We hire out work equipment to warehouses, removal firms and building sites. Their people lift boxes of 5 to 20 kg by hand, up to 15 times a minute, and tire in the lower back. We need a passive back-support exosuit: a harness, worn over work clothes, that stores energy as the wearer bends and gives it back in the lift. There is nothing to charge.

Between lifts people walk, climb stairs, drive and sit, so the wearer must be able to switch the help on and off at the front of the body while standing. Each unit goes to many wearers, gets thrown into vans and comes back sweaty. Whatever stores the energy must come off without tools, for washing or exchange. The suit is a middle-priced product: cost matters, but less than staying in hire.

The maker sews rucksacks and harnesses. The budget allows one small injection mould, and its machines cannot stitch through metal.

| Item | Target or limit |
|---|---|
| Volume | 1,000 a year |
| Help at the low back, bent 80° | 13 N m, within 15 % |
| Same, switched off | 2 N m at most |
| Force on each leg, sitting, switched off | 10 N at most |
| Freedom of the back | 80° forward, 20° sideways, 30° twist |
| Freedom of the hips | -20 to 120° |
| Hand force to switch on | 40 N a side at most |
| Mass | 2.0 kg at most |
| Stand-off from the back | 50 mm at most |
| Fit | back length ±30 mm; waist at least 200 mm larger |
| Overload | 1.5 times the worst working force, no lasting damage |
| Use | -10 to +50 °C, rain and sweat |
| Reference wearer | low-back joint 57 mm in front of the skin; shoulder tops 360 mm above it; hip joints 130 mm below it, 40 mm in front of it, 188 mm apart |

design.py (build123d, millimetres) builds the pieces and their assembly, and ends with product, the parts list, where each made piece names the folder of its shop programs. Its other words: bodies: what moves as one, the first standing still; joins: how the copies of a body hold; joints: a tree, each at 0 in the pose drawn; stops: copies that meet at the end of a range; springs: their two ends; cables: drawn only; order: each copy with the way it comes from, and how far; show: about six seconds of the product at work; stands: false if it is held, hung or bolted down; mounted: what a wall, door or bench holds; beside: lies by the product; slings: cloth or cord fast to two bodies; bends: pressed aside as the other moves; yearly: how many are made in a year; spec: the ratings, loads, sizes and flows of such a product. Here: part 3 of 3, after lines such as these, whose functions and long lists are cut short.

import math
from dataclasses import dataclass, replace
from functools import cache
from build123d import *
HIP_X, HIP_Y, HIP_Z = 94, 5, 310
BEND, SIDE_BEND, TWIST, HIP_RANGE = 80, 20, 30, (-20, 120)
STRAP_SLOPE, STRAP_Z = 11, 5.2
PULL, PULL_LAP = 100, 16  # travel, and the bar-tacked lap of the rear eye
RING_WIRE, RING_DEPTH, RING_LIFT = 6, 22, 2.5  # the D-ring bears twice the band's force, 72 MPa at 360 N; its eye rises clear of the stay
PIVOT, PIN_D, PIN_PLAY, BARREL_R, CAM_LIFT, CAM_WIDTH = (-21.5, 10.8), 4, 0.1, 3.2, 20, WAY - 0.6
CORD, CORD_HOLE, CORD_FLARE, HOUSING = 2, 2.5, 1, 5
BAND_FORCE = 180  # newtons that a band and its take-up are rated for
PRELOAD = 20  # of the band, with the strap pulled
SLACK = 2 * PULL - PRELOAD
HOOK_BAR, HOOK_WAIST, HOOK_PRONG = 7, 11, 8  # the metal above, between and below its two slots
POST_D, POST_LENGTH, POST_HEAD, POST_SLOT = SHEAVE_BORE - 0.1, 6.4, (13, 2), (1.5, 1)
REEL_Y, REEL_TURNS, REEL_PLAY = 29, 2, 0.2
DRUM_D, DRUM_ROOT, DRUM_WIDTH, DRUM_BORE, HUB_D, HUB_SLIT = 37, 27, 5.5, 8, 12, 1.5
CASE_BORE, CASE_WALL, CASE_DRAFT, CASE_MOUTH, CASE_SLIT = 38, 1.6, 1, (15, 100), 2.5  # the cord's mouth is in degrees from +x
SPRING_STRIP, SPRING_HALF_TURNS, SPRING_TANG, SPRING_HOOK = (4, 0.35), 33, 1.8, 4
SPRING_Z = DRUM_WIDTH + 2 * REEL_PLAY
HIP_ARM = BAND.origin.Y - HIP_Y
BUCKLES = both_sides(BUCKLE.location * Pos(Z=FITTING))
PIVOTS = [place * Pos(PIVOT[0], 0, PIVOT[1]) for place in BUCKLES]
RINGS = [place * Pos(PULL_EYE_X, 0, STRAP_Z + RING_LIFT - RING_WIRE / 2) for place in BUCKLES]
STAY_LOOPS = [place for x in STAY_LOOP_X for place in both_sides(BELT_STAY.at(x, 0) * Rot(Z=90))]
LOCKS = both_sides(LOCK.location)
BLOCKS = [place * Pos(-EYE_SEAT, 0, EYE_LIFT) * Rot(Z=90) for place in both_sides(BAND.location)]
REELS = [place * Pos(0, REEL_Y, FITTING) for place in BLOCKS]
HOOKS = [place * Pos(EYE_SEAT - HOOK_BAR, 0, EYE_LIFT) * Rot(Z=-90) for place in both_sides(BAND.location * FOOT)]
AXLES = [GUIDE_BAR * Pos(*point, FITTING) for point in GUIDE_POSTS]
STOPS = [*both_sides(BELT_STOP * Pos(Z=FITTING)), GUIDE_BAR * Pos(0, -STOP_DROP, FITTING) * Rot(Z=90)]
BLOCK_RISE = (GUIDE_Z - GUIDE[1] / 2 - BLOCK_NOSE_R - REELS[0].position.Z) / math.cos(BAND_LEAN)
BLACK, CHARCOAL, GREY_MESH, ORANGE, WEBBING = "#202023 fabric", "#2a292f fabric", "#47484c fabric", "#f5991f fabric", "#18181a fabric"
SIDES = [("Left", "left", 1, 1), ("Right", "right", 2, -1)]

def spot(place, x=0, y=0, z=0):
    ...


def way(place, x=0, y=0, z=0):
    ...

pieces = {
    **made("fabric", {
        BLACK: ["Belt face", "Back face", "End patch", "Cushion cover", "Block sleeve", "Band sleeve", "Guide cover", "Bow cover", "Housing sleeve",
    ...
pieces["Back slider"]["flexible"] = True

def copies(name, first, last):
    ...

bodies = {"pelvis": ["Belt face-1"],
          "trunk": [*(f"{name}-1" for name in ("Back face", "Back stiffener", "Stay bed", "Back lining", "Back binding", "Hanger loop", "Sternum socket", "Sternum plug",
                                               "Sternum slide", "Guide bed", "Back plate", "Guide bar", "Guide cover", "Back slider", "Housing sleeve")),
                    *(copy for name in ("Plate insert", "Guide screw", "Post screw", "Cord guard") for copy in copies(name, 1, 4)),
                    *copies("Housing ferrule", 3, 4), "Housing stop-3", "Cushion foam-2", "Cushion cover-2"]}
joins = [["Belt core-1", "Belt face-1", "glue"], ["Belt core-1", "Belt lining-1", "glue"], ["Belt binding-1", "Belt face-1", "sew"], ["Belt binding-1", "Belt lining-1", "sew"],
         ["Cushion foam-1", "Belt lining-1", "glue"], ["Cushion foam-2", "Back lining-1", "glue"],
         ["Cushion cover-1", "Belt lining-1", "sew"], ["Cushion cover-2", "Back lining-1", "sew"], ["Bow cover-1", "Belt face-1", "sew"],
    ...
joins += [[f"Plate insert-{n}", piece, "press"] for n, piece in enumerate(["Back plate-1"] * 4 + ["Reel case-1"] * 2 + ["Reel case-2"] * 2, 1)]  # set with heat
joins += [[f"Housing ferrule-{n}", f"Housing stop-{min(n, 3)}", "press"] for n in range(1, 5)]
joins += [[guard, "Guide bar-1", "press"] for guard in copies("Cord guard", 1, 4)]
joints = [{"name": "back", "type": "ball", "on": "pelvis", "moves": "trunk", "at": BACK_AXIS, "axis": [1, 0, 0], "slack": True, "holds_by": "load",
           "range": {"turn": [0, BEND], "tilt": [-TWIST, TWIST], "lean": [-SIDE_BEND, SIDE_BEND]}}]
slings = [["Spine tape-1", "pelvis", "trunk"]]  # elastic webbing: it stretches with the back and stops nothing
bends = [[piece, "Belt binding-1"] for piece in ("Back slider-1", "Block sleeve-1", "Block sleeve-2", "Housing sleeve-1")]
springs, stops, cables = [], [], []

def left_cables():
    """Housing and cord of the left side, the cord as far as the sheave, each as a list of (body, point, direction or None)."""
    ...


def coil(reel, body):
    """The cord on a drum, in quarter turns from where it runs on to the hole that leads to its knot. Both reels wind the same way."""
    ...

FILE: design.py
for Side, side, n, hand in SIDES:
    k = n - 1
    bodies["trunk"] += [f"{Side} {name}-1" for name in ("shoulder face", "shoulder core", "shoulder lining", "shoulder binding", "piping", "shoulder trim",
                                                        "load strap", "underarm strap", "rib wing", "sternum strap")]
    bodies["trunk"] += [f"{name}-{n}" for name in ("Stay", "Sheave post", "Block sleeve", "Ladder lock", "Lock loop", "Lock cover", "Sternum clip")]
    bodies[f"{side} thigh"] = [f"{Side} {name}-1" for name in ("wrap face", "wrap lining", "wrap binding", "loop field", "wrap cuff", "hook patch", "load spreader",
                                                               "grip patch")] + [f"Leg strap-{n}", f"Band hook-{n}"]
    bodies[f"{side} pull"] = [f"Pull strap-{n}", f"Cord ring-{n}"]
    bodies[f"{side} cam"] = [f"Buckle cam-{n}"]
    bodies[f"{side} block"] = [f"Block plate-{n}", f"Reel case-{n}", f"Reel spring-{n}", *copies("Plate insert", 2 * n + 3, 2 * n + 4), *copies("Post screw", 2 * n + 11, 2 * n + 12)]
    bodies[f"{side} reel"] = [f"Reel drum-{n}"]
    bodies[f"{side} guide sheave"] = [f"Sheave-{n}"]
    joins += [[f"{a}-{n}", b, how] for a, b, how in [
        ("End patch", "Belt face-1", "sew"), ("Band sleeve", "Belt face-1", "sew"), ("Cord ring", f"Pull strap-{n}", "tie"),
        ("Block sleeve", "Back slider-1", "sew"), ("Block sleeve", "Housing sleeve-1", "sew"),
        ("Leg strap", f"{Side} load spreader-1", "sew"), ("Leg strap", f"Band hook-{n}", "tie"),
        ("Elastic band", f"Band hook-{n}", "tie"), ("Elastic band", f"Block plate-{n}", "tie"),
        ("Lock loop", f"{Side} shoulder face-1", "sew"), ("Lock cover", f"{Side} shoulder face-1", "sew"),
        ("Ladder lock", f"{Side} underarm strap-1", "tie"), ("Sternum clip", f"{Side} piping-1", "clamp"), ("Sternum clip", f"{Side} sternum strap-1", "tie"),
        ("Side slide", f"{Side} hip strap-1", "tie"), ("Side ring", f"{Side} hip strap-1", "tie"), ("Side ring", f"{Side} side strap-1", "tie")]]
    joins += [[f"Stay loop-{m}", "Belt face-1", "sew"] for m in (n, n + 2)]
    joins += [[f"{Side} {a}-1", b if "-" in b else f"{Side} {b}-1", how] for a, b, how in [
        ("tunnel", "Belt face-1", "sew"), ("shoulder core", "shoulder face", "glue"), ("shoulder core", "shoulder lining", "glue"),
        ("shoulder binding", "shoulder face", "sew"), ("shoulder binding", "shoulder lining", "sew"), ("shoulder binding", "Back lining-1", "sew"),
        ("load strap", "shoulder face", "sew"), ("load strap", "Guide bar-1", "tie"),
        ("piping", "shoulder binding", "sew"), ("shoulder trim", "shoulder binding", "sew"), ("rib wing", "Back binding-1", "sew"), ("rib wing", "underarm strap", "sew"),
        ("wrap face", "wrap lining", "sew"), ("wrap binding", "wrap face", "sew"), ("loop field", "wrap face", "sew"), ("wrap cuff", "wrap face", "sew"),
        ("hook patch", "wrap lining", "sew"), ("load spreader", "wrap face", "sew"), ("grip patch", "wrap lining", "sew"),
        ("side strap", "wrap binding", "sew"), ("hip strap", "Belt binding-1", "sew")]]
    joints += [
        {"name": f"{side} hip", "type": "hinge", "on": "pelvis", "moves": f"{side} thigh", "at": [hand * HIP_X, HIP_Y, HIP_Z], "axis": [-1, 0, 0], "range": HIP_RANGE,
         "flexes": f"{Side} side strap-1", "holds_by": "load"},
        # The strap bends round the belt as it runs, and the cam lets it in without being lifted
        {"name": f"{side} tension", "type": "slide", "on": "pelvis", "moves": f"{side} pull", "at": spot(BUCKLES[k], z=STRAP_Z), "axis": way(BUCKLES[k], 1), "range": [0, PULL],
         "holds_by": [f"Buckle cam-{n}", f"Pull strap-{n}"], "after": {f"{side} release": CAM_LIFT}},
        {"name": f"{side} release", "type": "hinge", "on": "pelvis", "moves": f"{side} cam", "at": spot(PIVOTS[k]), "axis": way(PIVOTS[k], y=-1), "range": [0, CAM_LIFT]},
        {"name": f"{side} stretch", "type": "slide", "on": "trunk", "moves": f"{side} block", "at": spot(BLOCKS[k]), "axis": way(BLOCKS[k], y=-1),
         "range": [-BLOCK_RISE, SLACK], "holds_by": "load"},
        {"name": f"{side} reel", "type": "hinge", "on": f"{side} block", "moves": f"{side} reel", "at": spot(REELS[k], z=DRUM_WIDTH / 2), "axis": way(REELS[k], z=1),
         "holds_by": "load"},
        {"name": f"{side} guide sheave", "type": "hinge", "on": "trunk", "moves": f"{side} guide sheave", "at": spot(AXLES[k], z=POST_LENGTH / 2), "axis": [0, -hand, 0]}]
    stops += [{"joint": f"{side} tension", "at": end, "between": [f"Pull strap-{n}", f"Buckle {part}-{n}"]} for end, part in ((0, "cam"), (PULL, "frame"))]
    stops += [{"joint": f"{side} release", "at": CAM_LIFT, "between": [f"Buckle cam-{n}", f"Buckle frame-{n}"]},
              {"joint": f"{side} stretch", "at": -BLOCK_RISE, "between": [f"Block plate-{n}", "Guide bar-1"]}]
    # The band is the suit's spring. It is also webbing that is fast to two bodies, and goes taut only at 120 % of stretch.
    slings += [[f"Elastic band-{n}", f"{side} thigh", f"{side} block"]]
    bends += [[f"Elastic band-{n}", "Back binding-1"]]
    springs += [{"copy": f"Elastic band-{n}", "from": [f"{side} thigh", spot(HOOKS[k], y=HOOK_BAR)], "to": [f"{side} block", spot(BLOCKS[k])]},
                {"copy": f"Reel spring-{n}", "from": [f"{side} block", spot(REELS[k], 0, -CASE_BORE / 2, SPRING_Z + SPRING_STRIP[0] / 2)],
                 "to": [f"{side} reel", spot(REELS[k], 0, HUB_D / 2, SPRING_Z + SPRING_STRIP[0] / 2)]}]
    # The suit has no supply, motor or sensor. Each side has a lined Bowden housing, pushed into its two ferrules, and in it a Dyneema cord that
    # breaks at 4 kN, knotted behind the belt's stop and in the reel's drum. With the two knots cut, either housing comes out alone.
    housing, cord = ([[body if body in ("pelvis", "trunk") else f"{side} {body}", *([hand * v[0], v[1], v[2]] for v in vectors if v)] for body, *vectors in route]
                     for route in left_cables())
    cables += [{"d": HOUSING, "finish": "black plastic", "through": housing}, {"d": CORD, "finish": BLACK, "through": cord + coil(REELS[k], f"{side} block")}]


def put(*copies, coming=None, travel=40, how=None):
    return {"put": list(copies), **({"in_place": how} if how else {"from": list(coming), "travel": travel} if coming else {})}


FRONT, BEHIND, ABOVE, BELOW = (0, -1, 0), (0, 1, 0), (0, 0, 1), (0, 0, -1)
# What lies on a face or a lining is sewn to that ply alone, before the panel is laid up. After the stays are in, only the back panel's rim is stitched.
order = [put("Belt lining-1"), put("Cushion foam-1", coming=FRONT), put("Cushion cover-1", coming=FRONT), put("Belt core-1", coming=ABOVE, travel=170),
         {"group": "belt outside", "steps": [put("Belt face-1"), put("Band sleeve-1", "Band sleeve-2", coming=BEHIND), put("Bow cover-1", coming=BEHIND)]},
         put("@belt outside", coming=ABOVE, travel=220), put("Belt binding-1", how="wound"),
         put("End patch-1", "End patch-2", coming=FRONT), put("Belt socket-1", "Belt plug-1", coming=FRONT), put("Socket loop-1", how="threaded"),
         put("Closure strap-1", how="threaded"), put("Tail keeper-1", coming=FRONT)]
guide = [put("Guide bar-1"), put(*copies("Cord guard", 1, 4), coming=BEHIND), put("Sheave-1", "Sheave-2", coming=BEHIND),
         put("Sheave post-1", "Sheave post-2", "Housing stop-3", coming=BEHIND), put(*copies("Post screw", 1, 4), coming=FRONT),
         put("Housing ferrule-3", "Housing ferrule-4", coming=BELOW)]
outside = [put("Back face-1"), put("Guide bed-1", coming=BEHIND), put("Back plate-1", coming=BEHIND),
           {"group": "slider", "steps": [put("Back slider-1"), put("Block sleeve-1", "Block sleeve-2", coming=BEHIND), put("Housing sleeve-1", coming=BEHIND)]},
           put("@slider", coming=BEHIND), put(*copies("Plate insert", 1, 4), coming=BEHIND)]
inside = [put("Back lining-1"), put("Stay bed-1", coming=BEHIND), put("Cushion foam-2", coming=FRONT), put("Cushion cover-2", coming=FRONT)]
# The slider's free end is folded back while the rim is bound and the rib wings are sewn in
harness = [{"group": "back outside", "steps": outside}, put("@back outside"), put("Back stiffener-1", coming=FRONT), put("Stay-1", "Stay-2", coming=FRONT),
           {"group": "back inside", "steps": inside}, put("@back inside", coming=FRONT), put("Back binding-1", how="wound")]
rigging = []
for Side, side, n, hand in SIDES:
    k, outward, screws = n - 1, (hand, 0, 0), copies("Post screw", 4 * n + 1, 4 * n + 4)
    out, rear_out = way(BUCKLES[k], z=1), way(STOPS[k], z=1)
    # The hip strap is sewn on while the belt is still bare.
    order += [put(f"Side ring-{n}", f"Side slide-{n}", coming=outward), put(f"{Side} hip strap-1", how="threaded"),
              {"group": f"{side} stay", "steps": [
                  put(f"{Side} belt stay-1"), put(f"Buckle frame-{n}", f"Buckle cam-{n}", coming=out), put(*screws[:2], coming=way(BUCKLES[k], z=-1)),
                  put(f"Housing stop-{n}", coming=rear_out), put(*screws[2:], coming=way(STOPS[k], z=-1)), put(f"Housing ferrule-{n}", coming=way(STOPS[k], -1))]},
              put(f"@{side} stay", coming=outward), put(f"Stay loop-{n}", coming=out), put(f"Stay loop-{n + 2}", coming=way(STAY_LOOPS[k + 2], z=1)),
              put(f"Cord ring-{n}", coming=out), put(f"Pull strap-{n}", how="threaded"), put(f"{Side} tunnel-1", coming=out)]
    inside += [{"group": f"{side} shoulder", "steps": [
        put(f"{Side} shoulder lining-1"), put(f"{Side} shoulder core-1", how="wound"), put(f"{Side} shoulder face-1", how="wound"),
        put(f"{Side} shoulder binding-1", how="wound"), put(f"{Side} shoulder trim-1", coming=ABOVE), put(f"Ladder lock-{n}", coming=way(LOCKS[k], z=1)),
        put(f"Lock loop-{n}", how="threaded"), put(f"{Side} underarm strap-1", how="threaded"), put(f"Lock cover-{n}", coming=way(LOCKS[k], z=1)),
        put(f"Sternum clip-{n}", coming=FRONT), put(f"{Side} piping-1", how="threaded")]},
        put(f"@{side} shoulder", coming=FRONT)]
    # The reel is built in its case. Its spring goes in from the keeper that it is sold in, and is wound up as the cord is reeved.
    harness += [put(f"{Side} rib wing-1", coming=(hand, 0, 0)), {"group": f"{side} block", "steps": [
        put(f"Reel case-{n}"), put(*copies("Plate insert", 2 * n + 3, 2 * n + 4), coming=FRONT), put(f"Reel spring-{n}", coming=FRONT), put(f"Reel drum-{n}", coming=FRONT),
        put(f"Block plate-{n}", coming=FRONT), put(*copies("Post screw", 2 * n + 11, 2 * n + 12), coming=FRONT)]},
        put(f"@{side} block", coming=way(BLOCKS[k], y=-1), travel=240)]
    rigging += [{"group": f"{side} wrap", "steps": [
        put(f"{Side} wrap face-1"), put(f"{Side} wrap lining-1", how="wound"), put(f"{Side} loop field-1", how="wound"), put(f"{Side} wrap cuff-1", how="wound"),
        put(f"{Side} hook patch-1", how="wound"), put(f"{Side} wrap binding-1", how="wound"), put(f"{Side} grip patch-1", coming=FRONT, travel=60),
        put(f"{Side} load spreader-1", coming=BEHIND, travel=70), put(f"Band hook-{n}", coming=BEHIND), put(f"Leg strap-{n}", how="threaded")]},
        put(f"@{side} wrap", coming=outward, travel=60), put(f"{Side} side strap-1", how="threaded"), put(f"Elastic band-{n}", how="threaded")]
# Each load strap is box-stitched to its shoulder strap, turned through the guide bar while that still hangs loose, and bar-tacked to itself.
harness += [put("Sternum socket-1", "Sternum plug-1", coming=FRONT), put("Sternum slide-1", coming=FRONT), put("Left sternum strap-1", how="threaded"),
            put("Right sternum strap-1", how="threaded"), {"group": "guide", "steps": guide}, put("@guide", coming=BEHIND),
            put("Left load strap-1", "Right load strap-1", how="threaded"), put(*copies("Guide screw", 1, 4), coming=BEHIND),
            put("Guide cover-1", coming=BEHIND), put("Hanger loop-1", coming=BEHIND)]
order += [{"group": "harness", "steps": harness}, put("@harness", coming=ABOVE, travel=180), put("Spine tape-1", how="threaded"), *rigging,
          put("Belt socket-2", "Belt plug-2", coming=ABOVE), put("Extender strap-1", how="threaded")]


def both(**moves):
    return {f"{side} {joint}": value for joint, value in moves.items() for side in ("left", "right")}


PAID_OUT = 360 * REEL_TURNS

product = {
    "name": "Passive back-support exosuit",
    "yearly": 1000,
    "pieces": pieces, "bodies": bodies, "joins": joins, "joints": joints, "stops": stops,
    "slings": slings, "bends": bends, "springs": springs, "cables": cables, "order": order,
    "show": [{"move": both(tension=SLACK / 2, reel=PAID_OUT), "seconds": 0.7}, {"move": both(tension=PULL, stretch=-PRELOAD), "seconds": 0.3},
             {"move": {"back.turn": 45, **both(hip=65)}, "seconds": 1.1}, {"move": {"back.turn": 0, **both(hip=0)}, "seconds": 1.1},
             {"move": {"back.tilt": 20, "back.lean": 12}, "seconds": 0.6}, {"move": {"back.tilt": 0, "back.lean": 0, **both(release=CAM_LIFT)}, "seconds": 0.6},
             {"move": both(tension=0, stretch=0, reel=0), "seconds": 0.4}, {"move": both(release=0), "seconds": 0.2},
             {"move": both(hip=math.degrees(SLACK / HIP_ARM), stretch=SLACK, reel=PAID_OUT), "seconds": 0.8}, {"move": both(hip=0, stretch=0, reel=0), "seconds": 0.7}],
    # The wearer holds the belt at the waist, and the harness on the shoulders
    "stands": False, "mounted": ["Belt lining-1"], "beside": ["Extender strap-1", "Belt socket-2", "Belt plug-2"],
    "spec": {"grams": 1590, "loads": [load for n in (1, 2) for load in (
        {"on": f"Band hook-{n}", "newtons": BAND_FORCE, "way": way(HOOKS[n - 1], y=-1)}, {"on": f"Block plate-{n}", "newtons": BAND_FORCE, "way": way(BLOCKS[n - 1], y=-1)},
        {"on": f"Sheave-{n}", "newtons": 2 * BAND_FORCE, "way": [0, 0, -1]}, {"on": f"Buckle frame-{n}", "newtons": 2 * BAND_FORCE, "way": way(BUCKLES[n - 1], -1)},
        {"on": f"Housing stop-{n}", "newtons": 2 * BAND_FORCE, "way": way(STOPS[n - 1], 1)},
        {"on": f"Cord ring-{n}", "newtons": 2 * BAND_FORCE, "way": way(RINGS[n - 1], -1), "at": spot(RINGS[n - 1], -RING_DEPTH)},
        {"on": f"Reel drum-{n}", "newtons": BAND_FORCE, "way": way(REELS[n - 1], y=1), "at": spot(REELS[n - 1], y=DRUM_ROOT / 2, z=DRUM_WIDTH / 2)})]},
}
